**Background**
Parks crews and landscape contractors clear wet leaves for hours at a time and need both air and endurance. They need a petrol leaf blower that is worn on the back, with a blowing pipe steered by the right hand. We plan 30,000 a year.

**Goals**
- 950 m³/h of air from the mouth, leaving at 65 m/s or more.
- At least 1.7 litres of petrol when filled standing upright.
- The pipe swings at least 40° up and down, and 90° outward.
- The grip moves at least 100 mm along the pipe to suit the arm.
- Full throttle takes no more than 30 N at the finger, and a set speed holds without it.
- Ex-works cost of 200 euros at most, of which the engine takes 110.

**Constraints**
- The engine is bought complete: a 76 cc four-stroke of 2.2 kW at 7,000 r/min, 5.4 kg with its muffler. Its crankshaft must lie level. The flywheel is at one end, with four M6 holes on a 56 mm circle, and the cup for a rope starter is at the other. The crankcase has six M6 holes on a 148 mm circle. The carburettor pumps its own fuel.
- The crankcase reaches 120 °C and the muffler 300 °C. Starting takes up to 150 N on the rope.
- No more than 10 kg dry, and 520 mm high, to fit the shelves in the vans.
- It stands by itself, and survives 3 g jolts when set down.
- The grip takes 60 N sideways.
- Vans reach 50 °C with fuel in the tank. The tank must neither burst nor stay under strain.
- The fuel cap must not get lost.

# The design

## What the air costs in power

950 m³/h is 0.264 m³/s. At the brief's lowest speed, 65 m/s, the mouth could be 72 mm across. I choose 70 mm, which gives 68.6 m/s. That speed needs ½ × 1.2 × 68.6² = 2.8 kPa, or 0.74 kW of air power, 34% of the engine's 2.2 kW. A 66 mm mouth would need 77 m/s and 3.6 kPa, and rough estimates of the fan then give only 850 to 920 m³/h. A 60 mm mouth would blow at 93 m/s but take 1.38 kW, or 63%, and leave too little for losses in fan and pipes.

## One shaft, with the fan toward the wearer

The impeller bolts straight to the flywheel. At 234 mm and 7,000 r/min its tip runs at 86 m/s, so ρu² is 8.9 kPa. That leaves room above 2.8 kPa for backward-leaning blades and losses; whether it is enough, only tests can show.

The alternative is a belt-driven fan below the engine. The spiral is about 328 mm high and the engine 250 mm: 578 mm, over the limit before tank or air cleaner. It also adds bearings and pulleys to the cost.

The fan sits next to the back, the engine behind it. Turned round, the engine's weight would come closer to the wearer, but so would the muffler, and the starter would face the frame, out of reach. I accept the longer lever. Three rubber mounts carry the power unit: two low at the sides, one high in the middle.

## Plastic bolted to a hot engine

Both fan casings are injection moulded with 3 mm walls. Die-cast aluminium of 2.5 mm would weigh 6.8 kg/m² against 4.1 for glass-filled nylon, and the 10 kg limit is tight. The rear casing touches the 120 °C crankcase, so it is PA6-GF30. The front one doesn't, so cheaper PP-GF30 will do.

Nylon creeps under a tight screw. The six engine screws therefore clamp through 16 mm steel sleeves under two steel bars, and the four M6 x 35 impeller screws through 20 mm sleeves. Six crush ribs, 0.15 mm tight, centre the impeller on the flywheel's boss. It has 14 blades moulded along the pull, and a shroud welded over them. It is filled from the centre and then balanced.

The fan also cools the engine. Removing 2 kW with a 30 K rise takes about 0.055 m³/s, through two windows of 1,170 mm² together. A third window blows on the muffler. A stainless sheet, 0.8 mm thick, stands between the muffler and its nylon cover, with a sleeve round the tailpipe.

## Fuel below the engine

A tank on top would let spilt petrol run over the muffler. The carburettor pumps, so the tank goes under the engine. It is blow moulded in HDPE: one piece, with no halves to weld together, shaped to the space left under the fan casing.

From 15 to 50 °C the trapped air alone gains 101 × 35/288 = 12 kPa, and petrol vapour adds to it. The cap's valve lets air in and relieves at 4 kPa; at 10 kPa it would leave a hot tank under more than twice the strain. With the blower on its left side, 0.24 m of petrol stands above the valve: 750 × 9.81 × 0.24 = 1.8 kPa, too little to open it while the tank is cool. But the trapped air adds the missing 2.2 kPa after 2.2 × 288/101 = 6 K of warming, or less with petrol vapour, and then petrol runs out, so a warm blower must stay upright. A tether ends in a 44 mm ring inside the tank, wider than the 31.5 mm neck.

## A frame from one mould

A welded tube frame would still need a back panel, paint and strap fittings. One PP moulding includes the base, back, carrying grip and strap slots. One weak place is the knee between base and back, so ribs run from the base round the knee and up the back. The walls are 3 mm.

## Steering the pipe

An HDPE elbow turns on a bead captive between the casings, through 197° from straight ahead to behind. A soft PE bellows bends up and down. At 45° its inner side shortens by 0.785 × 52.5 = 41 mm; eleven gaps of 4.6 mm between the folds allow 50 mm.

Next comes a 76 mm pipe that rolls in a split ring, so the wrist can turn the grip. The two long pipes push on and twist. Their pins and grooves are blown with the pipe, which saves clamps and serves the cost aim.

## Grip, trigger and speed lever

A slit nylon ring slides along the pipe and is drawn tight by an M6 screw. Its post carries the grip's two shells. With 60 N on the grip, 81 mm above the thin part of the post, the bending stress is 60 × 81/274 = 18 MPa; moist PA6-GF30 breaks at about 100. Nearer the ring the post flares.

The throttle needs 2 × 8.5 × sin 37.5° = 10.35 mm of cable. The trigger draws it 38 mm from its pivot through 18°: 11.7 mm, with 1.4 mm to spare. A lever with a friction spring holds the trigger. Under the fan casing the cable's sleeve lies in a loose bend, which feeds out when the grip moves forward.

## Starting and breathing

The rope leaves the full reel at a radius of 36 mm, so 150 N makes 5.4 N·m. Two pawls carry that to the engine's cup. The acetal reel runs on a post in the nylon housing.

The air cleaner sits on top, away from the ground. All its screws lie outside the clean air. The crankcase breathes into its clean side through a small hose, so the blow-by is burnt.

## Tools for 30,000 a year

Injection moulds pay for themselves on frame, casings, covers and handle, and ask for even walls, draft and a few slides. Tank, elbow, bellows and pipes are blown, which asks for round corners. Clamping bars and heat shield are stamped; hose and oil port surround are moulded in rubber.

Bought complete are the engine, rubber mounts, straps, filter, switch, hose clamps, valve, tether, sleeves and screws.

## Building it up

The heat shield goes on the engine, then the rear casing, the impeller, the elbow and the front casing, which traps the elbow. Feet, mounts, screens and air cleaner base follow. This unit is set in the frame, and the tank slides in from the rear. Covers, starter, filter, cushion and straps come next. Last come bellows and swivel pipe, the grip, which slides on from the front, and the two long pipes.

## Checked against the brief

The model that follows still lacks three things: more ribs at the upper mount, a bead on the elbow, and a larger impeller if tests ask for it. Its release waits for all three, and for the buyer's answers on mass and vans.

- **Air, 950 m³/h:** missed until tests show otherwise. Rough estimates give 850 to 920 through a 66 mm mouth. The 70 mm mouth adds at the very most (70/66)², or 12%, and less with the losses in the pipes, so the lower estimate stays short. If tests do too, the impeller must grow, and its casing with it. That takes power, so what the engine has left must be measured first.
- **Speed, 65 m/s:** to be tested; 950 m³/h gives 69 m/s and 900 just gives 65, but 850 would give only 61, which the larger impeller would have to mend too.
- **Fuel, 1.7 litres:** to be measured; the estimate is 1.9. The slanted neck traps some air above the fuel.
- **Swing:** met, 45° up and down where 40° is asked, and well over 90° outward.
- **Grip travel, 100 mm:** met, with 161 mm. Over the last 40 mm the pipe's rib no longer guides the ring, and only the clamp keeps the grip upright. The 60 N must be tried there too; if the ring turns, the rib must run further.
- **Trigger, 30 N:** to be tested; estimate 23 N. The speed lever reaches about 16° of the trigger's 18°; its friction is to be tested too.
- **Cost:** not costed; all but the engine must still be priced, against the 90 euros it leaves. Direct drive, PP where heat allows, the one-piece frame and the blown joints serve it.
- **Mass, 10 kg:** missed; the estimate is 11.6 kg, of which the engine takes 5.4. The other 6.2 kg must lose 1.6, more than thinner covers can save, so the buyer must be asked whether a heavier blower will do.
- **Height:** met, 500 mm of the 520 allowed.
- **Level crankshaft:** met; it lies fore and aft.
- **Standing by itself, engine heat, 150 N on the rope:** to be tested.
- **3 g jolt:** missed for now. The frame comes near its yield at the upper mount, so it needs drop tests. More ribs there must first bring the stress well below yield, at some cost in mass: a break could let the hot engine tear its fuel lines. Where they run and how deep they are has still to be calculated.
- **Grip, 60 N:** to be tested; 18 MPa nominal, more in the notches.
- **50 °C van:** bursting is to be tested with fuel; freedom from strain is missed. The tank's blown walls are unproven, so the first shots must be cut up and measured. The valve still leaves up to 4 kPa in a hot tank, so the buyer must be asked whether that will do, and the test must also show that the walls don't creep, and that nothing leaks when a cool blower lies down. A blower that warms up on its left side will leak petrol, so it must be strapped upright in the van, and the manual must say so. Whether the vans allow that is another question for the buyer, still open.
- **Cap:** met, by the tether.

One trade-off remains: the inlet screens come off only with the power unit out of the frame, because screwdriver holes through the frame's back would cut into its ribs. One more point needs work: the elbow has no bead behind the bellows' clamp, so only the clamp's grip holds the cuff there; the bead must be added.

design.py (build123d, millimetres) builds the pieces and their assembly, and ends with product, the parts list, where each made piece names the folder of its shop programs. Its other words: bodies: what moves as one, the first standing still; joins: how the copies of a body hold; joints: a tree, each at 0 in the pose drawn; stops: copies that meet at the end of a range; loops: pins that close a linkage; couples: gears, screws, belts and cables; springs: their two ends; cables: drawn only; order: each copy with the way it comes from, and how far; show: about six seconds of the product at work; along: threaded on before the wire is fixed; yearly: how many are made in a year; spec: the ratings, loads, sizes and flows of such a product. Part 1 of 3:

FILE: design.py
"""Backpack petrol leaf blower: frame, fan, covers, starter, tank, pipes and handle round a four-stroke engine."""
import math
from functools import cache

from build123d import *


def both(half):
    """An outline of corners (x, y, radius), anticlockwise, from its right half."""
    return half + [(-x, y, r) for x, y, r in reversed(half)]


def rect(x0, y0, x1, y1, r=0):
    return [(x0, y0, r), (x1, y0, r), (x1, y1, r), (x0, y1, r)]


def polar(r, angle):
    return r * math.cos(math.radians(angle)), r * math.sin(math.radians(angle))


WALL, THICK_WALL, HOSE_WALL, SOFT_WALL = 2.5, 3, 2.5, 1  # covers; frame and fan casings; intake hose; bellows
CUFF, HOSE_GRIP = SOFT_WALL - 0.1, HOSE_WALL - 0.5  # a cuff is tighter than its seat
PILOT, CLEAR, M6_CLEAR, M8_CLEAR = 3.9, 5.4, 6.6, 8.8  # holes for the 4.8 tapping screws, and for M6 and M8

# Frame, in the product's axes
DECK, BACK_Y, RIM_Y, HEIGHT = 27, 138, 160, 500
BASE = both([(157, -176, 30), (157, -66, 20), (175, -48, 20), (175, 6, 20), (150, 30, 10)])
BACK = both([(134, -20, 0), (128, 365, 30), (112, 405, 60), (82, HEIGHT, 52)])
WINGS = both([(167, -20, 0), (152, 340, 10), (110, 375, 0)])
WING_SIDE = [(10, -10, 0), (175, -10, 0), (175, 400, 0), (151, 400, 0), (151, 8, 44), (63, 8, 20), (26, 26, 0), (10, 26, 0)]
KNEE_SIDE = [(20, -10, 0), (170, -10, 0), (170, 130, 0), (144, 130, 0), (132, DECK, 60), (20, DECK, 0)]
UNDERSIDE = [(-180, 0, 0), (-82, 0, 5), (-68, 20, 5), (22, 20, 10), (62, 0, 20), (RIM_Y, 0, 52), (RIM_Y, 510, 0), (-180, 510, 0)]
REAR_ARCH = both([(95, -5, 0), (76, 20, 8)])  # between the feet
CARRY_WINDOW = both([(82, 414, 18), (66, 463, 24)])
RAIL_X, RAIL_SIDE = 105, [(-30, 15, 0), (150, 15, 0), (150, 391, 0), (131, 390, 4), (131, 37, 62), (25, 37, 20)]
KNEE_Z, RIBS = 55, [(25, 14, 112), (65, 14, 112), (RAIL_X, -174, 380), (120, -174, 280)]  # x, from y under the base, up to z in the back
STRAP_SLOT, SLOT_RIM_Y, STRAP_EYE, TIE_HOLE, WEBBING = (37, 484), BACK_Y - 1.5, (147, 138), (123.5, 299), 38
HOOK, HOOK_R, HOOK_L, HOOK_WIRE, STRAP_Y = Pos(STRAP_EYE[0], 153.5, 24.5), 13.5, 42, 4, 192
HOOK_LEG, HOOK_CAP_D, HOOK_CAP_SEAT = 14, 12, 3.2  # behind the frame, the hook ends in a cap that is wider than its eye
CUSHION, CUSHION_T, CLIP_SEAT = rect(-100, 112, 100, 326, 25), 20, 6
CLIPS = [(x, z) for x in (-68, 68) for z in (135, 210, 285)]
DAMPER_X, DAMPER_Y, DAMPER_Z, DAMPER_D, DAMPER_H, DAMPER_STUD = 138, -24, DECK + 2, 30, 20, 20  # rubber buffers 30 x 20 M8
TOP_DAMPER_Z, TOP_DAMPER_Y = 328, 62

# Tank, in the product's axes
TANK_WAIST, TANK_BOLTS = 85, [(-60, -112), (60, -112)]
TANK_PLAN = both([(84, -165, 14), (121, -138, 14), (121, -58, 14), (98, -43, 14)])
TANK_TOP = both([(140, 0, 0), (140, 125, 0), (66, 110, 14), (48, 100, 14)])
TANK_BAND = [(-163, 29, 6), (-120, 29, 0), (-120, 99, 0), (-175, 99, 6), (-176, 80, 12)]
BELLY_PLAN = both([(98, -70, 0), (98, -48, 14), (64, -19, 20)])  # the tank reaches forward under the fan casing
BELLY_SIDE = [(-80, 0, 0), (-9, 0, 0), (-46, TANK_WAIST + 2, 0), (-80, TANK_WAIST + 2, 0)]  # leaves the throttle sleeve its way
TANK_NUT = [(0, 0), (11, 0), (6, 4.5, 3), (11, 10, 1.5), (0, 10)]  # r and z
NECK_D, NECK_L, CAP_AT, CAP_D = 37.5, 53.5, 41.7, 46
NECK_T, NECK_PITCH, NECK_TURNS, THREAD_AT = 39.9, 4.23, 1.5, 45.3  # the thread of the 40-400 neck finish (ASTM D2911)
NECK = Location((-102.5, -151.5, TANK_WAIST)) * Rot(0, 0, -36) * Rot(34, 0, 0)
TETHER_R, TETHER_BEAD, TETHER_Z, EYE_T, LUG_R, ANCHOR_D = 11, 0.55, 9.5, 1.6, 13.2, 44  # the tether's eye turns in a groove of the cap's collar, and its anchor is wider than the neck
GROMMET, GROMMET_D = Location((-88, -108, 114.5), (0, 11.5, 0)), 14

# Power unit: origin on the crank axis in the casings' seam, x right, y up, z to the rear
CRANK_Z = 205
UNIT = Location((0, 0, CRANK_Z), (90, 0, 0))
VOLUTE = [(5, 130, 11, 27), (-25, 133, 13, 28), (-55, 138, 16, 29), (-85, 143, 19, 30), (-115, 148, 22, 32), (-145, 153, 25, 34), (-175, 158, 27, 36), (-205, 164, 30, 38),
          (-235, 171, 33, 40), (-265, 180, 37, 43), (-292, 193, 42, 46), (-315, 206, 46, 48), (-335, 220, 47, 48)]  # angle, outer radius, half width, depth
CHAMBER_R, CHAMBER_Z, EYE_R, EYE_Z, SKIRT_Z, COLLAR_R = 127, 23, 66, 37, 50, 52.4
OUTLET = Location((195, -9, 0), (0, 0, 15)) * Rot(90, 0, 0)  # z along the air's way
SEAM_SCREWS = [polar(r, a) for r, a in ((229, 22), (215, 41), (204, 61), (184, 100), (175, 135), (168, 170), (161, 205), (152, 255), (147, 285))]
COLLAR_SCREWS, COLLAR_Z = [(248, 13), (138, -16)], 20
LEG = [(50, -125, 0), (106, -157, 6), (172, -157, 6), (172, -140, 6), (150, -128, 10), (112, -55, 0)]
FOOT_Y, FOOT_H, FOOT_EARS = DAMPER_Z + DAMPER_H - CRANK_Z, 34, [(-25, 8), (25, 8)]
FOOT_SCREWS = [(s * DAMPER_X + x, FOOT_Y + y) for s in (1, -1) for x, y in FOOT_EARS]
SCREEN = both([(112, -135, 66), (112, 157, 72)])
SCREEN_SCREWS, SCREEN_Z = [(103, -62), (103, 70), (42, 148)], 126
SCREEN_WALL, WINDOW_W, WINDOW_PITCH, WINDOW_ROWS = 2.2, 5.5, 10, [(-86, -58), (-119, -91)]
IMPELLER_R, BLADES, BACKPLATE_Z, FLYWHEEL_Z = 117, 14, 10, 22
BLADE = [(48, -1.6, 1), (84, 7.6, 90), (118, 33, 0), (116, 35.7, 0), (83, 10.8, 87), (47, 1.6, 1)]
SHROUD, SHROUD_T = [(EYE_R, -32), (EYE_R + 4, -32), (IMPELLER_R - 3.5, -18), (IMPELLER_R - 0.4, -18)], 2.2  # r and z of its front face
IMPELLER_SCREWS, LIMITER_D, LIMITER_L = [polar(28, a) for a in (45, 135, 225, 315)], 10, 20
BOSS_R, CRUSH, SPRUE_HOLE = 15, 0.15, 7
BAR_R, BAR_ANGLE, BAR_W, BAR_T, BAR_Z, MOUNT_Z = 74, 40, 15, 2, 18, 36
BAR_HOLES = [polar(BAR_R, a) for a in (-BAR_ANGLE, 0, BAR_ANGLE)]
ENGINE_SCREWS, MOUNT_L = [(s * x, y) for s in (1, -1) for x, y in BAR_HOLES], MOUNT_Z - BAR_Z - BAR_T
DUCT, DUCT_Z, BAFFLE_X = rect(-46, 36, 46, 154, 8), 56.5, 44  # leads the cooling air into the fins
AIR_WINDOWS = [rect(-25, 88, 25, 100, 4), rect(-25, 122, 25, 134, 4), rect(98, 90, 110, 108, 4)]  # two for the cylinder, one for the muffler
TONGUE_W, TONGUE_H, TONGUE_PLAY = 1.6, 1.5, 0.15  # in the casings' seam
CABLE_CLIPS, CLIP_ARM = [Location((104, -103, 30), (0, 0, -90)), Location((-138, 0, 37), (0, 0, 180))], 13
SHEATH_D, GUIDE_BORE, CLIP_WALL, CLIP_TAB = 10, 12, 1.2, 2.6  # the throttle cable's sleeve slides in the first clip, and the second grips it
CABLE_GUIDE = CABLE_CLIPS[0] * Location((0, 0, CLIP_TAB), (180, 0, 0))  # its loop faces away from the tank

COVER_Z = 179
COVER = both([(45, -76, 20), (126, -47, 30), (124, 90, 40), (93, 205, 0)])
SKIRT = both([*COVER[:3], (101, 174, 12), (58, 189, 20)])
COVER_SIDE = [(-110, 20, 0), (195, 20, 0), (177, 168, 30), (70, COVER_Z, 200), (-110, COVER_Z, 0)]
COVER_ROWS = [(25, 3, 6), (140, -23, -37)]  # x, and how far the side outline has dropped and drawn in there
SHIELD = both([(48, -77, 12), (56, -38, 20), (56, 30, 15), (78, 72, 12), (62, 164, 30), (62, 215, 0)])
GRILLE = both([(24, 66, 10), (40, 58, 6), (46, 38, 2), (67, 71, 4), (54, 151, 4), (33, 163, 3), (22, 146, 6)])
SIDE_GRILLE = [(62, -58, 0), (112, -42, 0), (116, 52, 0), (77, 52, 0), (62, 26, 0)]
MUFFLER_GRILLES = [[(93, -50, 0), (112, -42, 0), (115, 29, 0), (93, 29, 0)], [(66, 31, 0), (94, 31, 0), (94, 92, 0), (110, 92, 0), (96, 143, 0), (72, 148, 0), (85, 70, 0)]]
HOOD, HOOD_Z, TAILPIPE = rect(97, 34, 127.5, 88, 5), 163, (112, 60)
GUARD_X, GUARD_T, GUARD_R, GUARD_FROM, GUARD_Z = 119.5, 0.8, 1, 43, (58, 132)  # the muffler's heat shield: outer face, thickness, bend radius, lower edge, front and rear
WING_Y, WING_ANGLE, WING_L, WING_SCREW, SLEEVE_SIZE, SLEEVE_Z = 72, 17, 82, 50, (15, 24), (140, HOOD_Z + 2)  # its wing along the cover's flank, and its sleeve round the tailpipe
WING = Location((GUARD_X, WING_Y, 0), (0, 0, WING_ANGLE))
GUARD_SCREWS = [Location((GUARD_X, 58, 84), (0, 90, 0)), WING * Location((0, WING_SCREW, 95), (0, 90, 0))]
OIL_PORT, OIL_AT, OIL_Z = [(47, -46, 5), (90, -48, 5), (90, 26, 8), (64, 18, 8), (47, 3, 8)], (68, -20), 156
OIL_THREAD, OIL_PITCH, OIL_TURNS, OIL_SPIGOT = 20, 2.5, 2.5, 12  # the engine's M20 x 2.5 filler
OIL_CAP = Location((*OIL_AT, OIL_Z + 1.7), (0, 0, -18))
COVER_LUGS = [(82, 185.5), (134, 45), (79, -72.5)]
CARB, HORN_D = (132, 122), 58  # y and z of the carburettor's bore
CHOKE, THROTTLE = Location((-98, 147, 139), (0, -90, 0)) * Rot(0, 0, 30), Location((-78, 150, CARB[1]), (-90, 0, 0)) * Rot(0, 0, -37)
CHOKE_SWING, THROTTLE_SWING, THROTTLE_ARM, CABLE_STOP = 35, 75, 8.5, (-70, 155, 91)
ADJUSTER = Pos(CABLE_STOP) * Pos(0, 0, 5.5)  # set in the middle of its 11 mm of travel
FUEL_NIPPLES, DRAIN = (-88, -72), (15, -63)
BREATHER, NIPPLE_D, NIPPLE_L = Location((-22, 162, 103)) * Rot(0, -120, 0) * Rot(-20, 0, 0), 5, 13  # the crankcase breathes through the rocker cover, into a 4 x 7 hose
PLUG_NOTCH, PLUG_Z, PLUG_SEAT = 21, 135, 0.7

# Starter, in the power unit's axes
STARTER_SCREWS = [(45, 22), (-45, 22), (0, -55)]
STARTER = both([(20, -53, 14), (45, -31, 14), (45, 31, 14), (20, 53, 14)])
STARTER_TOP, REEL_R, REEL_Z, POST_D, CUP_R = 200, 39, 179.5, 12, 33
CUP_TOP, LUG_T, STARTER_SLEEVE, KNOT_AT = REEL_Z - 2, 4, 7.5, (0, 13.4)
PAWL_AT, PAWL_TIP, PAWL_PEG, PAWL_SWING, DRAG_LAG = (18, 0), (-2, -18), (-1, -9), 35, 22
PAWL_Z, DRAG_Z, DRAG_T, DRAG_R, DRAG_BORE, DRAG_SLOT = 174.2, 172.6, 1.2, 27.6, 8.3, 3.8
WAVE_H, POST_ROOT = 0.85, STARTER_TOP - 3.5  # at this height the wave spring presses with 12 N
SLOT_FROM = Vector(PAWL_AT) + Vector(PAWL_PEG)
SLOT_TO = (Vector(PAWL_AT) + Vector(PAWL_PEG).rotate(Axis.Z, PAWL_SWING)).rotate(Axis.Z, -DRAG_LAG)
COIL_R, COIL_STEP, COIL_HALVES, COIL_T, COIL_W, COIL_Z = 11, 0.55, 33, 0.5, 7, 188.7
TAB_FROM, TAB_R, TAB_L, COIL_OUT = 6.2, 2.5, 8, COIL_R + (COIL_HALVES - 1) * COIL_STEP
EYELET_D, EYELET_L, NOSE_D, ROPE_EYE = 8, 5.5, 6.6, Location((-50, 2, 189)) * Rot(0, 0, 48) * Rot(-42, 0, 0)
GUIDE, GUIDE_AT = rect(-8.5, -18, 8.5, 7.5, 8), Location((ROPE_EYE.position.X, ROPE_EYE.position.Y, 0), (0, 0, 48))  # the hollow boss that carries the eyelet

# Air cleaner and intake hose, in the product's axes
CLEANER_ROWS = [(0, 13, 0), (37, 13, -2), (46, 1, -2.5), (55, 1.5, -3.5), (57, 0, -2.5), (83, 2, -6), (85, 4, -7.5), (112, 12, -13)]  # x, and the side outline's shift
CLEANER_X, CLEANER_Y, KNOBS, KNOB_Z = 106, 62, [(-87, 18), (87, 18)], 458
TRAY, TRAY_Z, FILTER_Z, FILTER_RIM = rect(-73, -26, 73, 40, 10), 397, 432, 6
TRAY_SCREWS, TRAY_SEAT, FILTER_SQUEEZE = [(-40, -33.5), (40, -33.5)], 412, 1.8
TAB_Y, TAB_Z = 36.5, 390.5  # the third screw, in the front casing
PLEATS = (-60, -14, 60, 32)
SPIGOT, SPIGOT_D, HOSE_X, HOSE_HALF, HOSE_CUFF = (5, 413), 30, -140, 15, 33
NIPPLE_X, NIPPLE = TRAY[0][0], (-17, SPIGOT[1])  # the breather hose ends in the clean air
HOSE_SPAN = Vector(0, -CARB[1] - SPIGOT[0], CRANK_Z + CARB[0] - SPIGOT[1])
HOSE = Plane((HOSE_X, *SPIGOT), x_dir=HOSE_SPAN, z_dir=(1, 0, 0)).location

# Pipes: z runs along them from the elbow's corner, y is up
ELBOW_R, BEND_R, BEND, SWIVEL, CORNER, ELBOW_END = 46, 68, 80.8, 19, 86, 96
ELBOW = UNIT * OUTLET * Rot(0, 0, SWIVEL - 90)
PIPE_AXIS = (ELBOW * Pos(0, 0, CORNER) * Rot(0, BEND, 0)).z_axis
PIPE = Plane(PIPE_AXIS.position, Vector(0, 0, 1).cross(PIPE_AXIS.direction), PIPE_AXIS.direction).location
PIPE_R, PIPE_WALL, CUFF_R, MOUTH_R = 38, 2, 41, 37
FOLDS, FOLD_PITCH, FOLD_FROM, FOLD_ROOT, FOLD_CREST, BELLOWS_ENDS = 12, 10, 100, 42.5, 52.5, (66, 270)
SOCKETS, PIN_AT, SPIGOT_L, TWIST, PIPE_END, RIB_END = (471, 729), 23, 42, 78, 1046, 402
SOCKET_PLAY, PIN_H, DETENT = 0.3, 2.4, 0.6
BANDS = (85, 253.5)
RING_Z, RING_PLAY = (244, 274), 0.4  # the pipe turns in a split ring, between two beads

# Handle: origin on the pipe's axis in the holder, x forward, y up, z to the right
HOLDER_AT, HOLDER_W, GRIP_AT = 296, 28, Pos(-4, 8)
HOLDER = PIPE * Pos(0, 0, HOLDER_AT) * Rot(0, -90, 0)
HAND = HOLDER * GRIP_AT
HANDLE = [(29, 36, 11), (29, 86, 30), (55, 142, 30), (58, 176, 7), (105, 169, 11), (88, 222, 40), (39, 266, 11), (19, 218, 30), (17, 175, 60), (-13, 103, 8), (-30, 92, 11), (-28, 68, 11)]
HANDLE_Z, HANDLE_SCREWS = 15, [(48, 246), (77, 219), (34, 159), (4, 80)]
POST_LEAN, POST_L, POST_Z, POST_FLARE = 12, 72, 7, 6
HEEL, HEEL_D = (-17, 81), 21
POST = Location((-4.5, 40, 0), (0, 0, -POST_LEAN))
PIVOT, TRIGGER_SWING, ARM, CABLE_AT, SPRING_AT, SPRING_L = (79, 195), 18, 4.5, 38, 21, 24  # the trigger draws 11.7 of cable, 1.4 more than the throttle needs
CRANK_R, PEG_D, CRUISE_SWING, CRUISE_LEAN, CRUISE_T, DISC_H = 9, 6, 60, 50, 3.5, 0.85  # the cruise lever's peg lifts the trigger's arm
CRUISE, CRUISE_Z = (55, PIVOT[1] - ARM - PEG_D / 2), HANDLE_Z + 0.5
CRUISE_END = CRUISE_Z + CRUISE_T + DISC_H
CABLE_SLOT = rect(-CABLE_AT - 1, -6, 1 - CABLE_AT, 0)
SPRING_D, SPRING_WIRE = 7, 0.6
TRIGGER = [(-42, -ARM, 3), (-18, -ARM, 3), (-23, -56, 4), (5, -66, 3.5), (0, -26, 30), (9, -6, 6), (9, 9, 8), (-9, 9, 6), (-12, ARM, 2), (-42, ARM, 3)]
SWITCH = Location((28, 239.5, 0), (0, 0, -22.6)) * Rot(0, -90, 0)
SWITCH_TAGS = (-7, -2)
SLEEVE = Location((-19, 66, 0), (90, 0, 0))
PINCH_Y, PINCH_Z, PINCH_SEAT = -62, 20, 6.5


def outline(points, inset=0):
    """A face through corners (x, y, radius), drawn in by inset."""
    spots, arcs, edges = [Vector(x, y) for x, y, _ in points], [], []
    for k, (_, _, r) in enumerate(points):
        a, b = (spots[k] - spots[k - 1]).normalized(), (spots[(k + 1) % len(spots)] - spots[k]).normalized()
        turn = math.atan2(a.cross(b).Z, a.dot(b))
        corner = spots[k] + Vector(-a.Y - b.Y, a.X + b.X) * (inset / (1 + a.dot(b)))
        run = max(r - inset * math.copysign(1, turn), 0) * math.tan(abs(turn) / 2) if r else 0
        arcs.append((corner - a * run, a, corner + b * run))
    for k, (start, way, end) in enumerate(arcs):
        edges += [Edge.make_line(arcs[k - 1][2], start)] + ([Edge.make_tangent_arc(start, way, end)] if start != end else [])
    return Face(Wire(edges))


def prism(points, z0, z1, draft=1, inset=0, edge=0):
    """An outline at z0 that narrows by its draft toward z1, where its rim is rounded."""
    with BuildPart() as part:
        extrude(outline(points, inset), abs(z1 - z0), dir=(0, 0, 1))
    solid = part.solid()
    if draft:
        solid = solid.draft(solid.faces().filter_by(Axis.Z, reverse=True), Plane.XY, draft)
    if edge > 0:
        solid = solid.fillet(edge, solid.faces().sort_by(Axis.Z)[-1].edges())
    return Pos(0, 0, z0) * (solid if z1 > z0 else solid.mirror(Plane.XY))


def pin(d, z0, z1, at=(0, 0), draft=1):
    """A boss or hole of diameter d at z0, that narrows by its draft toward z1."""
    plane, high = Plane((*at, z0), x_dir=(1, 0, 0), z_dir=(0, 0, z1 - z0)), abs(z1 - z0)
    return Solid.make_cone(d / 2, d / 2 - high * math.tan(math.radians(draft)), high, plane) if draft else Solid.make_cylinder(d / 2, high, plane)


def box(x0, y0, z0, x1, y1, z1):
    return Solid.make_box(x1 - x0, y1 - y0, z1 - z0, Plane((x0, y0, z0)))


def turned(points, inset=0, angle=360):
    """A section of corners (r, z) or (r, z, radius), turned about z."""
    return Solid.revolve(Plane.XZ * outline([(*p, 0)[:3] for p in points], inset), angle, Axis.Z)


def barrel(profile, inset=0, past=0):
    """All that lies inside a pipe's outer profile, less inset; it runs past both ends."""
    (r0, z0), *middle, (r1, z1) = profile
    z0, z1 = z0 - past - inset, z1 + past + inset
    return turned([(-inset, z0), (r0, z0), *middle, (r1, z1), (-inset, z1)], inset)


def across(points, half=200, inset=0):
    """A side outline (y, z), drawn through along x."""
    return Plane.YZ * prism(points, -half, half, 0, inset)


def ruled(points, rows, inset):
    """A side outline (y, z), led through rows of x and its shift."""
    return Solid.make_loft([Pos(row) * (Plane.YZ * outline(points, inset).outer_wire()) for row in rows], ruled=True)


def louvres(panel, first, count, pitch, gap, droop, z0, z1, flat=0):
    """Slots within a panel, level for flat on each side of the middle and drooping beyond."""
    fall = (150 - flat) * math.tan(math.radians(droop))
    slot = outline([(-150, -fall, 0), (-flat - 1, 0, 0), (flat + 1, 0, 0), (150, -fall, 0), (150, gap - fall, 0), (flat + 1, gap, 0), (-flat - 1, gap, 0), (-150, gap - fall, 0)])
    faces = [f for k in range(count) for s in [outline(panel) & Pos(0, first + k * pitch) * slot] if s for f in s.faces() if f.area > 25]
    return [Solid.extrude(Pos(0, 0, z0) * f, (0, 0, z1 - z0)) for f in faces]


def cut(*shapes):
    add(shapes, mode=Mode.SUBTRACT)


def keep(shape):
    add(shape, mode=Mode.INTERSECT)


def flipped(points):
    return [(-x, y, r) for x, y, r in reversed(points)]

# ---------------------------------------------------------------- frame and tank
@cache
def frame_body(inset):
    """All that lies under and in front of the frame's skin."""
    with BuildPart() as back:
        add(Plane.XZ * prism(BACK, -170, -BACK_Y - inset, 1.5, inset))
        cut(Plane.XZ * prism(CARRY_WINDOW, -130, -175, 2, -inset))
        fillet(back.faces().sort_by(Axis.Y)[0].edges(), 8 - inset)
    with BuildPart() as body:
        add(back.part)
        add(prism(BASE, -5, DECK - inset, 2, inset, 4 - inset))
        add(Plane.XZ * prism(BACK, -170, 0, 1, inset + 3) & across(KNEE_SIDE, inset=inset))
        add(Plane.XZ * prism(WINGS, -170, 0, 1, inset) & across(WING_SIDE, inset=inset))
        for side in (1, -1):  # rails and beads
            add([Plane.XZ * prism(rect(side * x - w, z0, side * x + w, z1, r), -150, -131 - inset, 5, inset, 4 - inset)
                 for x, w, z0, z1, r in ((78, 12, 325, 400, 11), (46, 12, 356, 400, 11))])
            add(ruled(RAIL_SIDE, [(side * RAIL_X + x - math.copysign(inset, x), s, -s) for x, s in ((-12, 12), (-9, 0), (9, 0), (12, 12))], inset))
        add([pin(42 - inset, DECK - 1 - inset, DAMPER_Z - inset, (x, DAMPER_Y), 40) for x in (-DAMPER_X, DAMPER_X)])
        add(Plane.XZ * prism(rect(-20, TOP_DAMPER_Z - 20, 20, TOP_DAMPER_Z + 20, 10), -150, -TOP_DAMPER_Y - DAMPER_H - inset, 2, inset, 4 - inset))  # damper tower
        cut(Plane.XZ * prism(rect(-88, 112, 88, 302, 16), -130, THICK_WALL - RIM_Y - inset, 5, -inset, 3 + inset))  # seat of the cushion
        cut(prism(rect(-88, -48, 88, 12, 14), 30, -10, 3, -inset))
    return body.part

def tower_slot():  # the top damper's stud drops in from above
    half = M8_CLEAR / 2 + 0.1
    return Plane.XZ * prism(rect(-half, TOP_DAMPER_Z - half, half, TOP_DAMPER_Z + 30, 4), -TOP_DAMPER_Y - DAMPER_H + 1, -TOP_DAMPER_Y - DAMPER_H - DAMPER_STUD - 1, 0.7)


def make_frame():
    with BuildPart() as frame:
        add(frame_body(0))
        cut(frame_body(THICK_WALL), box(-200, -200, -20, 200, 200, 0))
        keep(across(UNDERSIDE))
        cut(Plane.XZ * prism(REAR_ARCH, 160, 185, 0))
        gusset = Plane.XZ * prism(both([(120, 4, 0), (174, 20, 0), (174, 30, 0)]), -100, 100, 0)
        room = frame_body(THICK_WALL / 2) & across([(-180, 2, 0), (RIM_Y - 2, 2, 50), (RIM_Y - 2, HEIGHT, 0), (-180, HEIGHT, 0)])
        for side in (1, -1):  # ribs that run from the base round the knee and up the back, and ribs beside the dampers
            add([prism(rect(side * x - 1.7, y, side * x + 1.7, 170), KNEE_Z, 0, 0.6) & room for x, y, _ in RIBS])
            add([Plane.XZ * prism(rect(side * x - 1.6, KNEE_Z - 2, side * x + 1.6, z), -110, -RIM_Y, 0.6) & room for x, _, z in RIBS])
            add([prism(rect(side * 135.5 - 37.5, DAMPER_Y + y - 1.4, side * 135.5 + 37.5, DAMPER_Y + y + 1.4), DECK - WALL, 5, 0.7) & gusset for y in (-20, 20)])
            x, z = side * STRAP_SLOT[0], STRAP_SLOT[1]
            add(Plane.XZ * prism(rect(x - 25, z - 7, x + 25, z + 7, 4), -BACK_Y - 1, -SLOT_RIM_Y, 10))
            cut(Plane.XZ * prism(rect(x - 20, z - 3.5, x + 20, z + 3.5, 1), -150, -125, 0), pin(9, 0, 34, (side * STRAP_EYE[0], STRAP_EYE[1]), 0))
        cut(*[pin(M6_CLEAR, 20, 30, at, 0) for at in TANK_BOLTS], *[pin(M8_CLEAR, 20, 30, (x, DAMPER_Y), 0) for x in (-DAMPER_X, DAMPER_X)], tower_slot())
        cut(*[Plane.XZ * pin(6, -165, -150, at, 0) for at in CLIPS], *[Plane.XZ * pin(5, -130, -150, (x, TIE_HOLE[1]), 0) for x in (-TIE_HOLE[0], TIE_HOLE[0])])
    return frame.part


def make_cushion():  # the clips' heads lie deep in its pockets
    with BuildPart() as cushion:
        add(prism(CUSHION, 0, -CUSHION_T, 2, edge=8))
        cut(*[hole for at in CLIPS for hole in (pin(23, -CUSHION_T, -CLIP_SEAT - 1, at, 3), pin(5.5, -CLIP_SEAT - 1, 0, at))])
    return cushion.part


def coarse_thread(root, crest, land, z, pitch=NECK_PITCH, turns=NECK_TURNS):
    """A ridge with 30 degree flanks, that winds up from z."""
    wide = land / 2 + abs(crest - root) * math.tan(math.radians(30))
    section = Plane.XZ * outline([(root, -wide, 0), (crest, -land / 2, 0), (crest, land / 2, 0), (root, wide, 0)])
    return Pos(0, 0, z) * Solid.sweep(section, Edge.make_helix(pitch, pitch * turns, root), is_frenet=True)


@cache
def tank_body(inset=0, past=0):
    with BuildPart() as belly:
        add(prism(BELLY_PLAN, TANK_WAIST, DECK + inset, 6, inset, 7 - inset))
        keep(across(BELLY_SIDE, inset=inset))
        slope = belly.faces().filter_by(lambda f: 0.1 < f.normal_at().Z < 0.9)
        fillet(slope.edges().sort_by(Axis.Z)[:-1], 7 - inset)
    with BuildPart() as body:
        add(prism(TANK_PLAN, TANK_WAIST, DECK + inset, 6, inset, 7 - inset))
        add(prism(TANK_PLAN, TANK_WAIST, 140, 3, inset))
        fillet(body.edges().filter_by_position(Axis.Z, TANK_WAIST - 0.1, TANK_WAIST + 0.1), 30 - inset)
        keep(Plane.XZ * prism(TANK_TOP, 0, 200, 0, inset))
        fillet([e for e in body.edges() if e.bounding_box().min.Z > TANK_WAIST + 5 and e.bounding_box().size.Y < 70 or e.center().Z > 110 and abs(e.center().X) > 110], 7 - inset)
        add(NECK * Rot(0, 0, 70) * pin(NECK_D - 2 * inset, -40, NECK_L + past, draft=0))
        neck = body.faces().filter_by(GeomType.CYLINDER).filter_by(lambda f: abs((f.radius or 0) - NECK_D / 2 + inset) < 0.01)
        fillet(neck.edges().filter_by(GeomType.LINE, reverse=True).filter_by(GeomType.CIRCLE, reverse=True), 1 + inset)
        add(belly.part)
        add(ruled(TANK_BAND, [(side * (x - 0.4 * inset), y, 0) for side, x, y in ((-1, 59, 12), (-1, 47, 0), (1, 47, 0), (1, 59, 12))], inset))
        cut(*[Pos(*at, DECK) * turned([(inset, 0), *TANK_NUT[1:-1], (inset, TANK_NUT[-1][1])], -inset) for at in TANK_BOLTS])
        if not inset:
            add(NECK * coarse_thread(NECK_D / 2 - 0.3, NECK_T / 2, 1.2, THREAD_AT))
            add([across([(y + 2, z - 2.4, 0), (y + 2, z + 2.4, 0), (y - 0.8, z + 0.8, 0.8), (y - 0.8, z - 0.8, 0.8)], 46) for y, z in ((-175.7, 83), (-166.2, 42))])  # beads
    return body.part


def make_tank():
    with BuildPart() as tank:
        add(tank_body())
        cut(tank_body(THICK_WALL, 1))
        cut(GROMMET * pin(GROMMET_D, -6, 3, draft=0))
    return tank.part


def make_fuel_cap():
    with BuildPart() as cap:
        add(turned([(NECK_T / 2 + 0.4, 0), (22.6, 0), (22.2, 16, 2), (0, 16), (0, 13.5), (NECK_T / 2 + 0.2, 13.5)]))
        add(coarse_thread(NECK_T / 2 + 0.6, NECK_D / 2 + 0.2, 1.4, THREAD_AT - CAP_AT - 1.88))
        with PolarLocations(CAP_D / 2 - 1.6, 10):
            add(prism(rect(-0.8, -2.4, 2.2, 2.4, 1), 0, 16.6, 1))
        add(pin(9, 15, 17.5, draft=5))
        r, bead, shoulder = TETHER_R, TETHER_R + TETHER_BEAD, TETHER_Z + EYE_T + 0.2
        add(turned([(r - 1.2, 6.5), (r - 0.1, 6.5), (bead, TETHER_Z - 1), (bead, TETHER_Z), (r, TETHER_Z), (r, shoulder), (r + 0.8, shoulder), (r + 0.9, 14), (r - 1.3, 14)]))
        cut(pin(4, 13, 18, draft=0), prism(rect(-3.2, -0.6, 3.2, 0.6, 0.5), 18, 13, 0))  # for the vent valve; two flutes lead under its umbrella
    return cap.part


def make_cap_gasket():
    return ring(29, NECK_T - 0.4, 2)


# ---------------------------------------------------------------- fan
@cache
def fan_body(inset, front):
    """One half of the air's room with its wall, less inset: chamber, spiral and outlet collar."""
    rings = []
    for angle, outer, half, deep in VOLUTE:
        angle -= inset / 2 * (not rings)
        rings.append(Wire.make_ellipse(deep + 2 - inset, half - inset, Plane((*polar(outer - half, angle), -2), (0, 0, -1), polar(1, angle - 90))))
    rings.append(Wire.make_ellipse(50.5 - inset, 48.5 - inset, Plane((OUTLET * Pos(0, -2, inset * 2 - 34)).position, (0, 0, -1), OUTLET.z_axis.direction)))
    roof = [(IMPELLER_R, CHAMBER_Z - inset), (EYE_R + 4, EYE_Z - inset), (0, EYE_Z - inset)] if front else [(0, CHAMBER_Z - inset)]
    with BuildPart() as body:
        add(turned([(0, -6), (CHAMBER_R - inset, -6), (CHAMBER_R - 1 - inset, CHAMBER_Z - inset, 6 - inset), *roof]))
        add(Solid.make_loft(rings))
        add(OUTLET * turned([(0, -36), (47, -36), (COLLAR_R, -35), (COLLAR_R, -0.5), (0, 0.5)] if not inset else
                            [(0, -31), (44, -31), (COLLAR_R - inset, -29), (COLLAR_R - inset, -5.5), (ELBOW_R + 0.4, -3), (ELBOW_R + 0.4, 2), (0, 2)]))
    return body.part


def tongue(play=0):
    """It runs round the spiral in the seam, and fits the front casing's groove with this play."""
    spiral = Edge.make_spline([(OUTLET * Pos(49.6, 0, -34)).position, *[polar(outer - TONGUE_W / 2, angle) for angle, outer, _, _ in VOLUTE[::-1]]])
    path, w, h = spiral.trim(0.006 - play / 200, 0.985 + play / 200), TONGUE_W / 2 + play, TONGUE_H + play
    return Solid.sweep(Plane(path @ 0, (path % 0).cross(Vector(0, 0, 1)), -(path % 0)) * outline([(0.2 - w, -h, 0), (w - 0.2, -h, 0), (w, 0.3, 0), (-w, 0.3, 0)]), path)


def casing_half(front):
    """What both casings share: wall, flange, legs and skirt."""
    skirt = SCREEN if front else SKIRT
    rim = [polar(outer + 4, angle) for angle, outer, _, _ in VOLUTE] + [tuple((OUTLET * Pos(55, 0, -34)).position)[:2]]
    with BuildPart() as half:
        with BuildSketch():
            with BuildLine():
                edge = Spline(rim[::-1])
                Polyline(edge @ 1, *[(OUTLET * Pos(x, 0, z)).position for x, z in ((-62, -1.5), (57, -1.5), (57, -34))], edge @ 0)
            make_face()
            add([outline(LEG), outline(flipped(LEG)), outline(skirt, -1.5)])
        extrude(amount=THICK_WALL)
        add(prism(skirt, 1, SKIRT_Z, 0.7, -0.6) - prism(skirt, SKIRT_Z, 0, 0.7, 2.2))
        for leg in (LEG, flipped(LEG)):
            rib = prism(leg, 1, 13, 1, 0.5) - prism(leg, 13, 0, 1, 2.8)
            add(rib if front else rib & box(-200, FOOT_Y + 40, 0, 200, 0, 20))
        add(fan_body(0, front))
    return half.part


def make_rear_casing():
    lugs, clips = [(s * x, y) for s in (1, -1) for x, y in COVER_LUGS], [tuple((at * Pos(CLIP_ARM, 0)).position) for at in CABLE_CLIPS]
    with BuildPart() as duct:
        add(prism(DUCT, 21, DUCT_Z, 0.6, -0.3) - prism(DUCT, DUCT_Z, 21, 0.6, 2))
        cut(pin(121, DUCT_Z, 20), prism(rect(-60, 0, 60, 63), DUCT_Z + 1, SKIRT_Z, 3), prism(rect(-55, 66, -35, 77), DUCT_Z + 1, 40, 3))  # flywheel, engine's plate, stop lead
    with BuildPart() as casing:
        add([casing_half(False), duct.part])
        add([pin(12, 0, 16, at) for at in SEAM_SCREWS] + [pin(11.5, 0, COLLAR_Z, at) for at in COLLAR_SCREWS] + [pin(12, 0, SKIRT_Z, at, 0.7) for at in lugs])
        add([pin(16.5, 21, MOUNT_Z, at) for at in ENGINE_SCREWS] + [pin(124, 21, MOUNT_Z - 3)] + [pin(10.5, 1, z, (x, y)) for x, y, z in clips])  # engine seat
        add([Plane.XZ * pin(10.5, -188, CRANK_Z - TRAY_SEAT, (x, -y)) for x, y in TRAY_SCREWS])
        cut(fan_body(THICK_WALL, False), box(-300, -300, -60, 300, 300, 0))
        add(tongue())
        cut(pin(119, MOUNT_Z, CHAMBER_Z), pin(113, CHAMBER_Z + 1, 15), *[prism(window, 10, 60, 0) for window in AIR_WINDOWS])  # flywheel; cooling air
        cut(*[hole for at in ENGINE_SCREWS for hole in (pin(LIMITER_D, MOUNT_Z - 6, 15, at, 0), pin(LIMITER_D + 0.4, MOUNT_Z, MOUNT_Z - 6, at, 0.5))])
        cut(*[pin(CLEAR, -1, 3.5, at, 0) for at in FOOT_SCREWS], *[pin(3.5, z, z - 12, (x, y), 0.5) for x, y, z in clips], pin(6, 0, 15, clips[0][:2]))
        cut(*[pin(PILOT, 0, 13.5, at, 0.5) for at in SEAM_SCREWS], *[pin(CLEAR + 0.3, 0, COLLAR_Z, at, 0.5) for at in COLLAR_SCREWS])
        cut(*[hole for at in lugs for hole in (pin(PILOT, SKIRT_Z, 35.5, at, 0.5), pin(7, 0, 33, at))])
        cut(*[Plane.XZ * pin(PILOT, CRANK_Z - TRAY_SEAT, CRANK_Z - TRAY_SEAT + 15, (x, -y), 0.5) for x, y in TRAY_SCREWS])
    return casing.part


def make_front_casing():
    screws, damper = [(s * x, y) for s in (1, -1) for x, y in SCREEN_SCREWS], (0, TOP_DAMPER_Z - CRANK_Z)
    tab = (0, TAB_Z - CRANK_Z)
    with BuildPart() as casing:
        add(casing_half(True))
        add([pin(13, 0, 5, at) for at in SEAM_SCREWS] + [pin(11, 0, 16, at) for at in FOOT_SCREWS + COLLAR_SCREWS] + [pin(11, 15, SKIRT_Z, at) for at in screws])
        add([pin(19, 15, TOP_DAMPER_Y, damper), pin(12, 0, TAB_Y, tab), pin(2 * EYE_R + 9, EYE_Z - 2, EYE_Z + 6, draft=2)])
        cut(fan_body(THICK_WALL, True), box(-300, -300, -60, 300, 300, 0))
        cut(turned([(0, 20), (EYE_R, 20), (EYE_R, EYE_Z - 1), (EYE_R + 2, EYE_Z + 7), (0, EYE_Z + 7)]))
        cut(*[pin(CLEAR, -1, 6, at, 0) for at in SEAM_SCREWS], *[pin(PILOT, 0, 13.5, at, 0.5) for at in FOOT_SCREWS + COLLAR_SCREWS])
        cut(*[hole for at in screws for hole in (pin(PILOT, SKIRT_Z, 35.5, at, 0.5), pin(6.5, 10, 33, at))])
        cut(pin(PILOT, TAB_Y, TAB_Y - 15, tab, 0.5), pin(6.5, 0, TAB_Y - 17.5, tab), tongue(TONGUE_PLAY).mirror(Plane.XY))
        cut(pin(9, TOP_DAMPER_Y, TOP_DAMPER_Y - 11, damper, 0), pin(8.9, TOP_DAMPER_Y - 10, TOP_DAMPER_Y - DAMPER_STUD - 1, damper, 0.5), pin(13, 10, TOP_DAMPER_Y - DAMPER_STUD - 4, damper))
    return casing.part.mirror(Plane.XY)


def make_impeller(drilled=True):
    floor, eye, seat = BACKPLATE_Z - THICK_WALL, SHROUD[0][1], FLYWHEEL_Z - LIMITER_L
    with BuildPart() as impeller:
        add(pin(2 * IMPELLER_R + 20, floor, BACKPLATE_Z, draft=0))
        with PolarLocations(0, BLADES):
            add(prism(BLADE, floor + 1, eye - 1, 0.6))
        step = [(EYE_R - 0.2, eye), (EYE_R - 0.1, eye + SHROUD_T)]  # centres the shroud
        keep(turned([(0, BACKPLATE_Z), (0, eye), *step, *[(r, z + SHROUD_T) for r, z in SHROUD[1:]], (IMPELLER_R, BACKPLATE_Z)]))
        add([pin(36, floor + 1, FLYWHEEL_Z), pin(59, floor + 1, FLYWHEEL_Z) - pin(53.5, FLYWHEEL_Z, floor)])
        add([pin(17, floor + 1, z, at) for at in IMPELLER_SCREWS for z in (seat, FLYWHEEL_Z)])
        cut(pin(2 * BOSS_R + 0.6, FLYWHEEL_Z, BACKPLATE_Z, draft=0.5), *[hole for at in IMPELLER_SCREWS for hole in (pin(LIMITER_D, BACKPLATE_Z + 2, seat, at, 0), pin(LIMITER_D + 0.4, FLYWHEEL_Z, BACKPLATE_Z + 2, at, 0.5))])
        with PolarLocations(BOSS_R - CRUSH + 1.2, 6):  # crush ribs with a lead-in centre it on the flywheel's boss
            add(turned([(0, BACKPLATE_Z), (1.2, BACKPLATE_Z), (1.2, FLYWHEEL_Z - 3), (0.7, FLYWHEEL_Z - 1), (0, FLYWHEEL_Z - 1)]))
        if drilled:
            cut(pin(SPRUE_HOLE, floor, BACKPLATE_Z, draft=0))
    return impeller.part


def make_impeller_shroud():  # ties the blades' tips together
    with BuildPart() as shroud:
        add(turned(SHROUD + [(r, z + SHROUD_T) for r, z in reversed(SHROUD)]))
    return shroud.part


def make_clamping_bar():
    with BuildPart() as bar:
        with BuildSketch():
            SlotArc(Edge.make_three_point_arc(*BAR_HOLES), BAR_W)
            with Locations(BAR_HOLES):
                Circle(M6_CLEAR / 2, mode=Mode.SUBTRACT)
        extrude(amount=BAR_T)
    return bar.part


def foot_body(inset):
    """Along the damper's axis z; the casing's leg lies at +y."""
    back = -DAMPER_Y - THICK_WALL
    rings = [Pos(0, 0, z) * outline([(-r, -r, r - 1), (r, -r, r - 1), (r + 1.5, back, 0), (-r - 1.5, back, 0)], inset).outer_wire()
             for z, r in ((-inset, 19.5), (2.4, 19.3), (4, 17.8), (9, 17.5), (22, 14), (34.5, 7.5))]
    return Solid.make_loft(rings, ruled=True) & across([(-25, -9, 0), (25, -9, 0), (back + 2, FOOT_H, 0), (-25, FOOT_H - 1.5, 0)], inset=inset)


def make_damper_foot():
    back = -DAMPER_Y - THICK_WALL
    with BuildPart() as foot:
        add([foot_body(0), Plane.XZ * prism(rect(-32, 0.5, 32, 15.5, 7), -back, 4 - back, 2)])
        cut(foot_body(WALL) - pin(15.5, 0, 40, draft=-0.5) - prism(rect(-1.3, -30, 1.3, 30), 40, 0, 0.5))
        cut(pin(9, 0, 11, draft=0), pin(8.9, 10, 30.5, draft=0.5), *[Plane.XZ * pin(CLEAR, -back - 1, 5 - back, at, 0) for at in FOOT_EARS])
    return foot.part


def screen_body(inset):
    return prism(SCREEN, -SCREEN_Z - bool(inset), -SKIRT_Z - inset, 1, inset - 1.3)


def side_windows():
    return [box(88, y, z0, 120, y + WINDOW_W, z1) for y in range(-110, 130, WINDOW_PITCH) for z0, z1 in WINDOW_ROWS]


def top_windows():
    return [box(x, 138, z0, x + WINDOW_W, 170, z1) for x in range(12, 80, WINDOW_PITCH) for z0, z1 in WINDOW_ROWS]


def make_right_screen():
    with BuildPart() as screen:
        add(screen_body(0))
        cut(screen_body(SCREEN_WALL), prism(SCREEN, -SKIRT_Z - 3, -SKIRT_Z + 1, 0, 17))
        keep(prism(rect(0.3, -150, 150, 180), -SCREEN_Z, -SKIRT_Z, 0.6))
        cut(*side_windows(), *top_windows())
        cut(*[pin(CLEAR, -SKIRT_Z + 1, -SKIRT_Z - 3, at, 0) for at in SCREEN_SCREWS])
    return screen.part


def make_left_screen():
    return make_right_screen().mirror(Plane.YZ)


# ---------------------------------------------------------------- covers
def rim_edges(faces, x0):
    """The edges round a group of faces, behind the rim and to the right of x0."""
    edges = [e for f in faces for e in f.edges()]
    return [e for e in edges if edges.count(e) == 1 and e.center().Z > SKIRT_Z and e.center().X > x0]

@cache
def cover_body(inset):
    """The form that engine cover and muffler cover share: two flanks, the shield between them and the exhaust hood."""
    walls = prism(COVER, SKIRT_Z - 10, 200, 1.5, inset - 0.3)
    with BuildPart() as flank:
        add(walls)
        keep(ruled(COVER_SIDE, COVER_ROWS, inset * 1.06))
        fillet(rim_edges([f for f in flank.faces() if f.normal_at().Z > 0.06], 26), 8 - inset)
        keep(box(45, -100, 0, 150, 220, 200))
    with BuildPart() as shield:
        add(prism(SHIELD, SKIRT_Z - 10, 200, 1, inset - 1))
        keep(across(COVER_SIDE, inset=inset))
        fillet(rim_edges([f for f in shield.faces() if f.normal_at().Z > 0.06], -100), 4 - inset)
    with BuildPart() as body:
        add([shield.part, flank.part, flank.part.mirror(Plane.YZ), prism(HOOD, SKIRT_Z - 10, HOOD_Z - inset, 1, inset - 1, 4 - inset)])
    return body.part


def muffler_side(gap=0):
    """All that lies on the muffler's side of the seam between the covers."""
    return box(20, -120, 0, 200, 214, 200) - prism(SHIELD, SKIRT_Z - 10, 200, 1, -3.5 - gap)


def cover_shell(lugs):
    spots = [(x * k, y * k) for x, y in lugs for k in (1, 0.96)]
    with BuildPart() as shell:
        add([pin(15, SKIRT_Z, SKIRT_Z + 12, at, 2) for at in spots])
        cut(*[pin(10.4, SKIRT_Z + 13, SKIRT_Z + 3, at) for at in spots], *[pin(CLEAR, SKIRT_Z, SKIRT_Z + 3, at, 0) for at in lugs])
        add(cover_body(0))
        cut(cover_body(WALL), box(-200, -200, 0, 200, 250, SKIRT_Z), prism(OIL_PORT, 140, 190, 0))
    return shell.part


def grille_recess():
    return prism(GRILLE, 150, 190, 0) - across(COVER_SIDE, inset=3)

def cover_openings():
    """Round the carburettor, and over the spark plug."""
    return [prism([(-140, 50, 0), (-98, 78, 20), (-95, 178, 6), (-140, 178, 0)], SKIRT_Z - 1, 190, 1, -1),
            Plane.XZ * prism(both([(PLUG_NOTCH + 0.8, SKIRT_Z - 5, 0), (PLUG_NOTCH - 0.8, PLUG_Z, 3)]), -210, -165, 0)]


def make_engine_cover():
    with BuildPart() as cover:
        add(cover_shell([(-x, y) for x, y in COVER_LUGS]))
        add(prism(GRILLE, 150, 190, 0, -2) & across(COVER_SIDE, inset=1) - across(COVER_SIDE, inset=5.6))
        cut(muffler_side(), grille_recess(), prism(rect(-42, 164, 42, 210), 40, 190, 0.5) - across(COVER_SIDE, inset=PLUG_SEAT))
        cut(*cover_openings())
        cut(*louvres(GRILLE, 70, 9, 10, 5.5, 22, 150, 190, 30), *louvres(flipped(SIDE_GRILLE), -20, 13, 10, 5, 25, 145, 190))
        cut(pin(2 * REEL_R + 4, 170, 190, draft=0), *[pin(STARTER_SLEEVE + 0.4, 170, 190, at, 0) for at in STARTER_SCREWS])
        cut(pin(4, 170, 190, (0, 58), 0), pin(5, 150, 190, (-86, 112), 0), prism(rect(DRAIN[0] - 8, -90, DRAIN[0] + 8, DRAIN[1] + 8, 7), 190, 162, 1))  # idle screw; oil drain
    return cover.part


def side_louvres():
    """One row under the exhaust hood, and two above it."""
    return [box(90, y, 64, 150, y + 4.5, 138) for y in range(-30, 28, 8)] + [box(90, y, z0, 150, y + 5, z1) for y in range(96, 160, 9) for z0, z1 in ((60, 94), (97, 138 - (y - 96) / 4))]


def make_muffler_cover():
    with BuildPart() as cover:
        add(cover_shell(COVER_LUGS))
        keep(muffler_side(0.3))
        cut(*[slot for panel in MUFFLER_GRILLES for slot in louvres(panel, -34, 22, 9.5, 5, 12, 138, 190)])
        cut(prism(rect(102, 44, 122, 78, 2), 150, 170, 0))  # exhaust
        cut(*side_louvres())
    return cover.part


def make_heat_shield():
    (x, y), (wide, long), mid = TAILPIPE, SLEEVE_SIZE, GUARD_X - GUARD_T / 2
    near, low, high = x - (wide - GUARD_T) / 2, y - (long - GUARD_T) / 2, y + (long - GUARD_T) / 2
    corner = Vector(mid, WING_Y - GUARD_T / 2 * math.tan(math.radians(WING_ANGLE / 2)))
    plate = [(mid, GUARD_FROM), corner, corner + polar(WING_L, 90 + WING_ANGLE)]
    sleeve = [(near + 1.5, high), (mid, high), (mid, low), (near, low), (near, high)]
    with BuildPart() as shield:
        for points, (z0, z1) in ((plate, GUARD_Z), (sleeve, SLEEVE_Z)):
            with BuildSketch(Plane.XY.offset(z0)):
                with BuildLine():
                    FilletPolyline(*points, radius=GUARD_R + GUARD_T / 2)
                trace(line_width=GUARD_T)
            extrude(amount=z1 - z0)
        add(box(GUARD_X - GUARD_T, y - long / 2 + 3, GUARD_Z[1], GUARD_X, y + long / 2 - 3, SLEEVE_Z[0]))
        cut(*[at * pin(4.5, 1, -2, draft=0) for at in GUARD_SCREWS])
    return shield.part


def plug_body(inset):
    """The plug cover's hump and dome, along the cylinder's axis."""
    with BuildPart() as body:
        add(Plane.ZX * prism(rect(SKIRT_Z + 1, -29, 84, 29, 7), 175, 202 - inset, 10, inset - 2, 4 - inset))
        add(Plane.ZX * prism(rect(88, -18, 134, 18, 17), 170, 192 - inset, 12, inset - 1, 4 - inset))
    return body.part


def barb_windows():
    return [Plane.ZX * prism(rect(54.5, x - 1.4, 66.5, x + 1.4), 203, 180, 0.6) - across(COVER_SIDE, inset=WALL + 0.05) for x in (-22.3, 22.3)]


def make_plug_cover():
    roof = lambda inset: across(COVER_SIDE, inset=inset)
    with BuildPart() as cover:
        add(Plane.ZX * prism(rect(SKIRT_Z + 1, -27, 160, 27, 5), 160, 200, 1) & roof(PLUG_SEAT - 2.2))
        add([plug_body(0), Plane.ZX * prism(rect(144, -16, 149, 16, 2), 170, 183, 2)])  # finger grip
        cut(plug_body(2.2), roof(PLUG_SEAT))
        add(Plane.ZX * prism(rect(PLUG_Z - 2.5, -17, PLUG_Z - 0.5, 17), 182.5, 177, 1))
        for side in (1, -1):  # snap tongues, with a window over each barb
            tongue = prism([(19.4, 181, 0), (20.8, 181, 0), (22.2, 186, 0), (22.2, 189, 0), (21.2, 189, 0), (21.2, 201, 0), (19.2, 201, 0)], 50, 70, 0)
            tongue &= Plane.ZX * prism(rect(55, -30, 66, 30), 202, 180)
            add(tongue if side > 0 else tongue.mirror(Plane.YZ))
        cut(*barb_windows())
    return cover.part


def make_oil_surround():
    with BuildPart() as cup:
        add(prism(OIL_PORT, 185, OIL_Z - 7, 0))
        cut(prism(OIL_PORT, 185, OIL_Z - 4, 1.5, 2.2, 2), pin(29.3, OIL_Z - 8, OIL_Z, OIL_AT, 0))
        keep(Plane.XZ * prism([(40, 140, 0), (100, 140, 0), (100, 161, 0), (56, 181, 10), (40, 181, 0)], -60, 60, 0))
    return cup.part


def make_oil_gasket():
    return ring(OIL_THREAD - 3.5, 28, 2)


def make_oil_cap():
    r = OIL_THREAD / 2
    with BuildPart() as cap:
        add(turned([(6.2, -OIL_SPIGOT), (r - 1.5, -OIL_SPIGOT), (r - 1.5, 0), (16, 0), (15.8, 4, 1.5), (0, 4), (0, 1), (6, 1)]))
        add(coarse_thread(r - 1.7, r - 0.1, 0.35, 1.5 - OIL_SPIGOT, OIL_PITCH, OIL_TURNS))
        add(prism(rect(-2.2, -15, 2.2, 15, 2), 3, 13, 2, edge=1))
    return cap.part


# ---------------------------------------------------------------- starter
@cache
def starter_body(inset):
    with BuildPart() as body:
        add(prism(STARTER, COVER_Z - bool(inset), COVER_Z + 12 - inset, 8, inset, 3.5 - inset))
        add(prism(STARTER, COVER_Z + 6, STARTER_TOP - inset, 10, inset + 8, 3.2 - inset))
    return body.part


def rope_way():
    """In line with the rope, from the reel to the face that the eyelet is rolled over; the setting punch comes the same way."""
    return GUIDE_AT * prism(GUIDE, COVER_Z, COVER_Z + 11, 1, 2.2) - ROPE_EYE * box(-30, -30, -EYELET_L, 30, 30, 40)


def guard_ring(r, z0, z1, gap):
    """A wall that hangs from z1 round a radius r; it is left out where the housing's sides are as near."""
    return pin(2 * r + 5, z1, z0) - pin(2 * r + 0.4, z0, z1) - prism(rect(-60, -gap, 60, gap), z0, z1)


def make_starter_housing(drilled=True):
    with BuildPart() as housing:
        add(starter_body(0))
        add(prism(rect(-22, -30, 22, 30, 9), STARTER_TOP - 1, STARTER_TOP + 1.5, 15) - prism(rect(-18.5, -26.5, 18.5, 26.5, 6), STARTER_TOP + 1.5, STARTER_TOP - 1, 15))
        add(GUIDE_AT * prism(GUIDE, COVER_Z, COVER_Z + 14, 1, edge=1) - ROPE_EYE * box(-30, -30, -1, 30, 30, 40))  # rope guide
        cut(starter_body(WALL), rope_way())
        if drilled:
            cut(ROPE_EYE * pin(EYELET_D, 1, -EYELET_L - 1, draft=0))
        add(guard_ring(REEL_R + 1, COVER_Z + 0.5, STARTER_TOP - 1, 16) & starter_body(1))  # keeps the rope in the reel
        add(guard_ring(COIL_OUT + 0.4, COIL_Z + 0.2, STARTER_TOP - 1, 12) - prism(rect(-6, 20, 0, 40), COIL_Z, STARTER_TOP))  # the spring's case
        add(pin(2 * TAB_R - COIL_T, STARTER_TOP - 1, COIL_Z + 0.2, (0, COIL_OUT + TAB_R), 0.5))  # its outer end is hooked round this
        add([boss for at in STARTER_SCREWS for boss in (pin(14, COVER_Z, COVER_Z + 11, at, 2), pin(17.6, COVER_Z + 11, COVER_Z, at) & starter_body(1))])
        cut(*[hole for at in STARTER_SCREWS for hole in (pin(10.2, 195, COVER_Z + LUG_T, at), pin(STARTER_SLEEVE, COVER_Z, COVER_Z + LUG_T, at, 0))])
        add([pin(36, STARTER_TOP - 1, POST_ROOT, draft=5), pin(POST_D + 0.4, STARTER_TOP - 1, DRAG_Z + DRAG_T, draft=0.5), pin(8, DRAG_Z + DRAG_T, DRAG_Z - WAVE_H, draft=0)])
        cut(pin(3.5, DRAG_Z - WAVE_H, POST_ROOT, draft=0.5))
    return housing.part


def make_reel():
    with BuildPart() as reel:
        add(turned([(6.12, PAWL_Z - 0.2), (8.8, PAWL_Z - 0.2), (9, REEL_Z), (REEL_R, REEL_Z), (REEL_R, REEL_Z + 1.8), (20, REEL_Z + 2.1), (20, REEL_Z + 6.3), (REEL_R, REEL_Z + 6.6),
                    (REEL_R, REEL_Z + 8.4), (17.8, REEL_Z + 8.4), (17.6, REEL_Z + 2.2), (9.2, REEL_Z + 2.2), (9, POST_ROOT - 0.3), (6.32, POST_ROOT - 0.3)]))
        add([pin(5, REEL_Z, PAWL_Z, (s * PAWL_AT[0], 0), 0) for s in (1, -1)])
        backrest = Rot(0, 0, 60) * turned([(4.65, PAWL_Z), (7.9, PAWL_Z), (8, REEL_Z), (4.6, REEL_Z)], angle=100)  # takes the pawl's thrust
        add([Rot(0, 0, a) * Pos(PAWL_AT) * backrest for a in (0, 180)])
        cut(prism(rect(-0.7 - TAB_R, -12, 0.7 - TAB_R, -5), STARTER_TOP, COIL_Z - 0.1, 0.5))  # takes the spring's inner end, with a lead-in
        cut(prism(rect(-2.2 - TAB_R, -13, 2.2 - TAB_R, -3), POST_ROOT, POST_ROOT - 2.5, 35))
        cut(prism(rect(-2, 16, 2, 21), REEL_Z + 9, REEL_Z + 2.2, 0.5), pin(7.5, REEL_Z + 3, REEL_Z, KNOT_AT))  # the rope passes the notch, and its knot sinks into the hole
    return reel.part


def make_pawl():
    with BuildPart() as pawl:
        with BuildSketch():
            with Locations(PAWL_TIP):
                Circle(2)
            Circle(4.5)
            make_hull()
            Circle(2.6, mode=Mode.SUBTRACT)
        extrude(amount=REEL_Z - PAWL_Z - 0.3)
        add(pin(3.6, 0, -1.9, PAWL_PEG, 0))
    return pawl.part
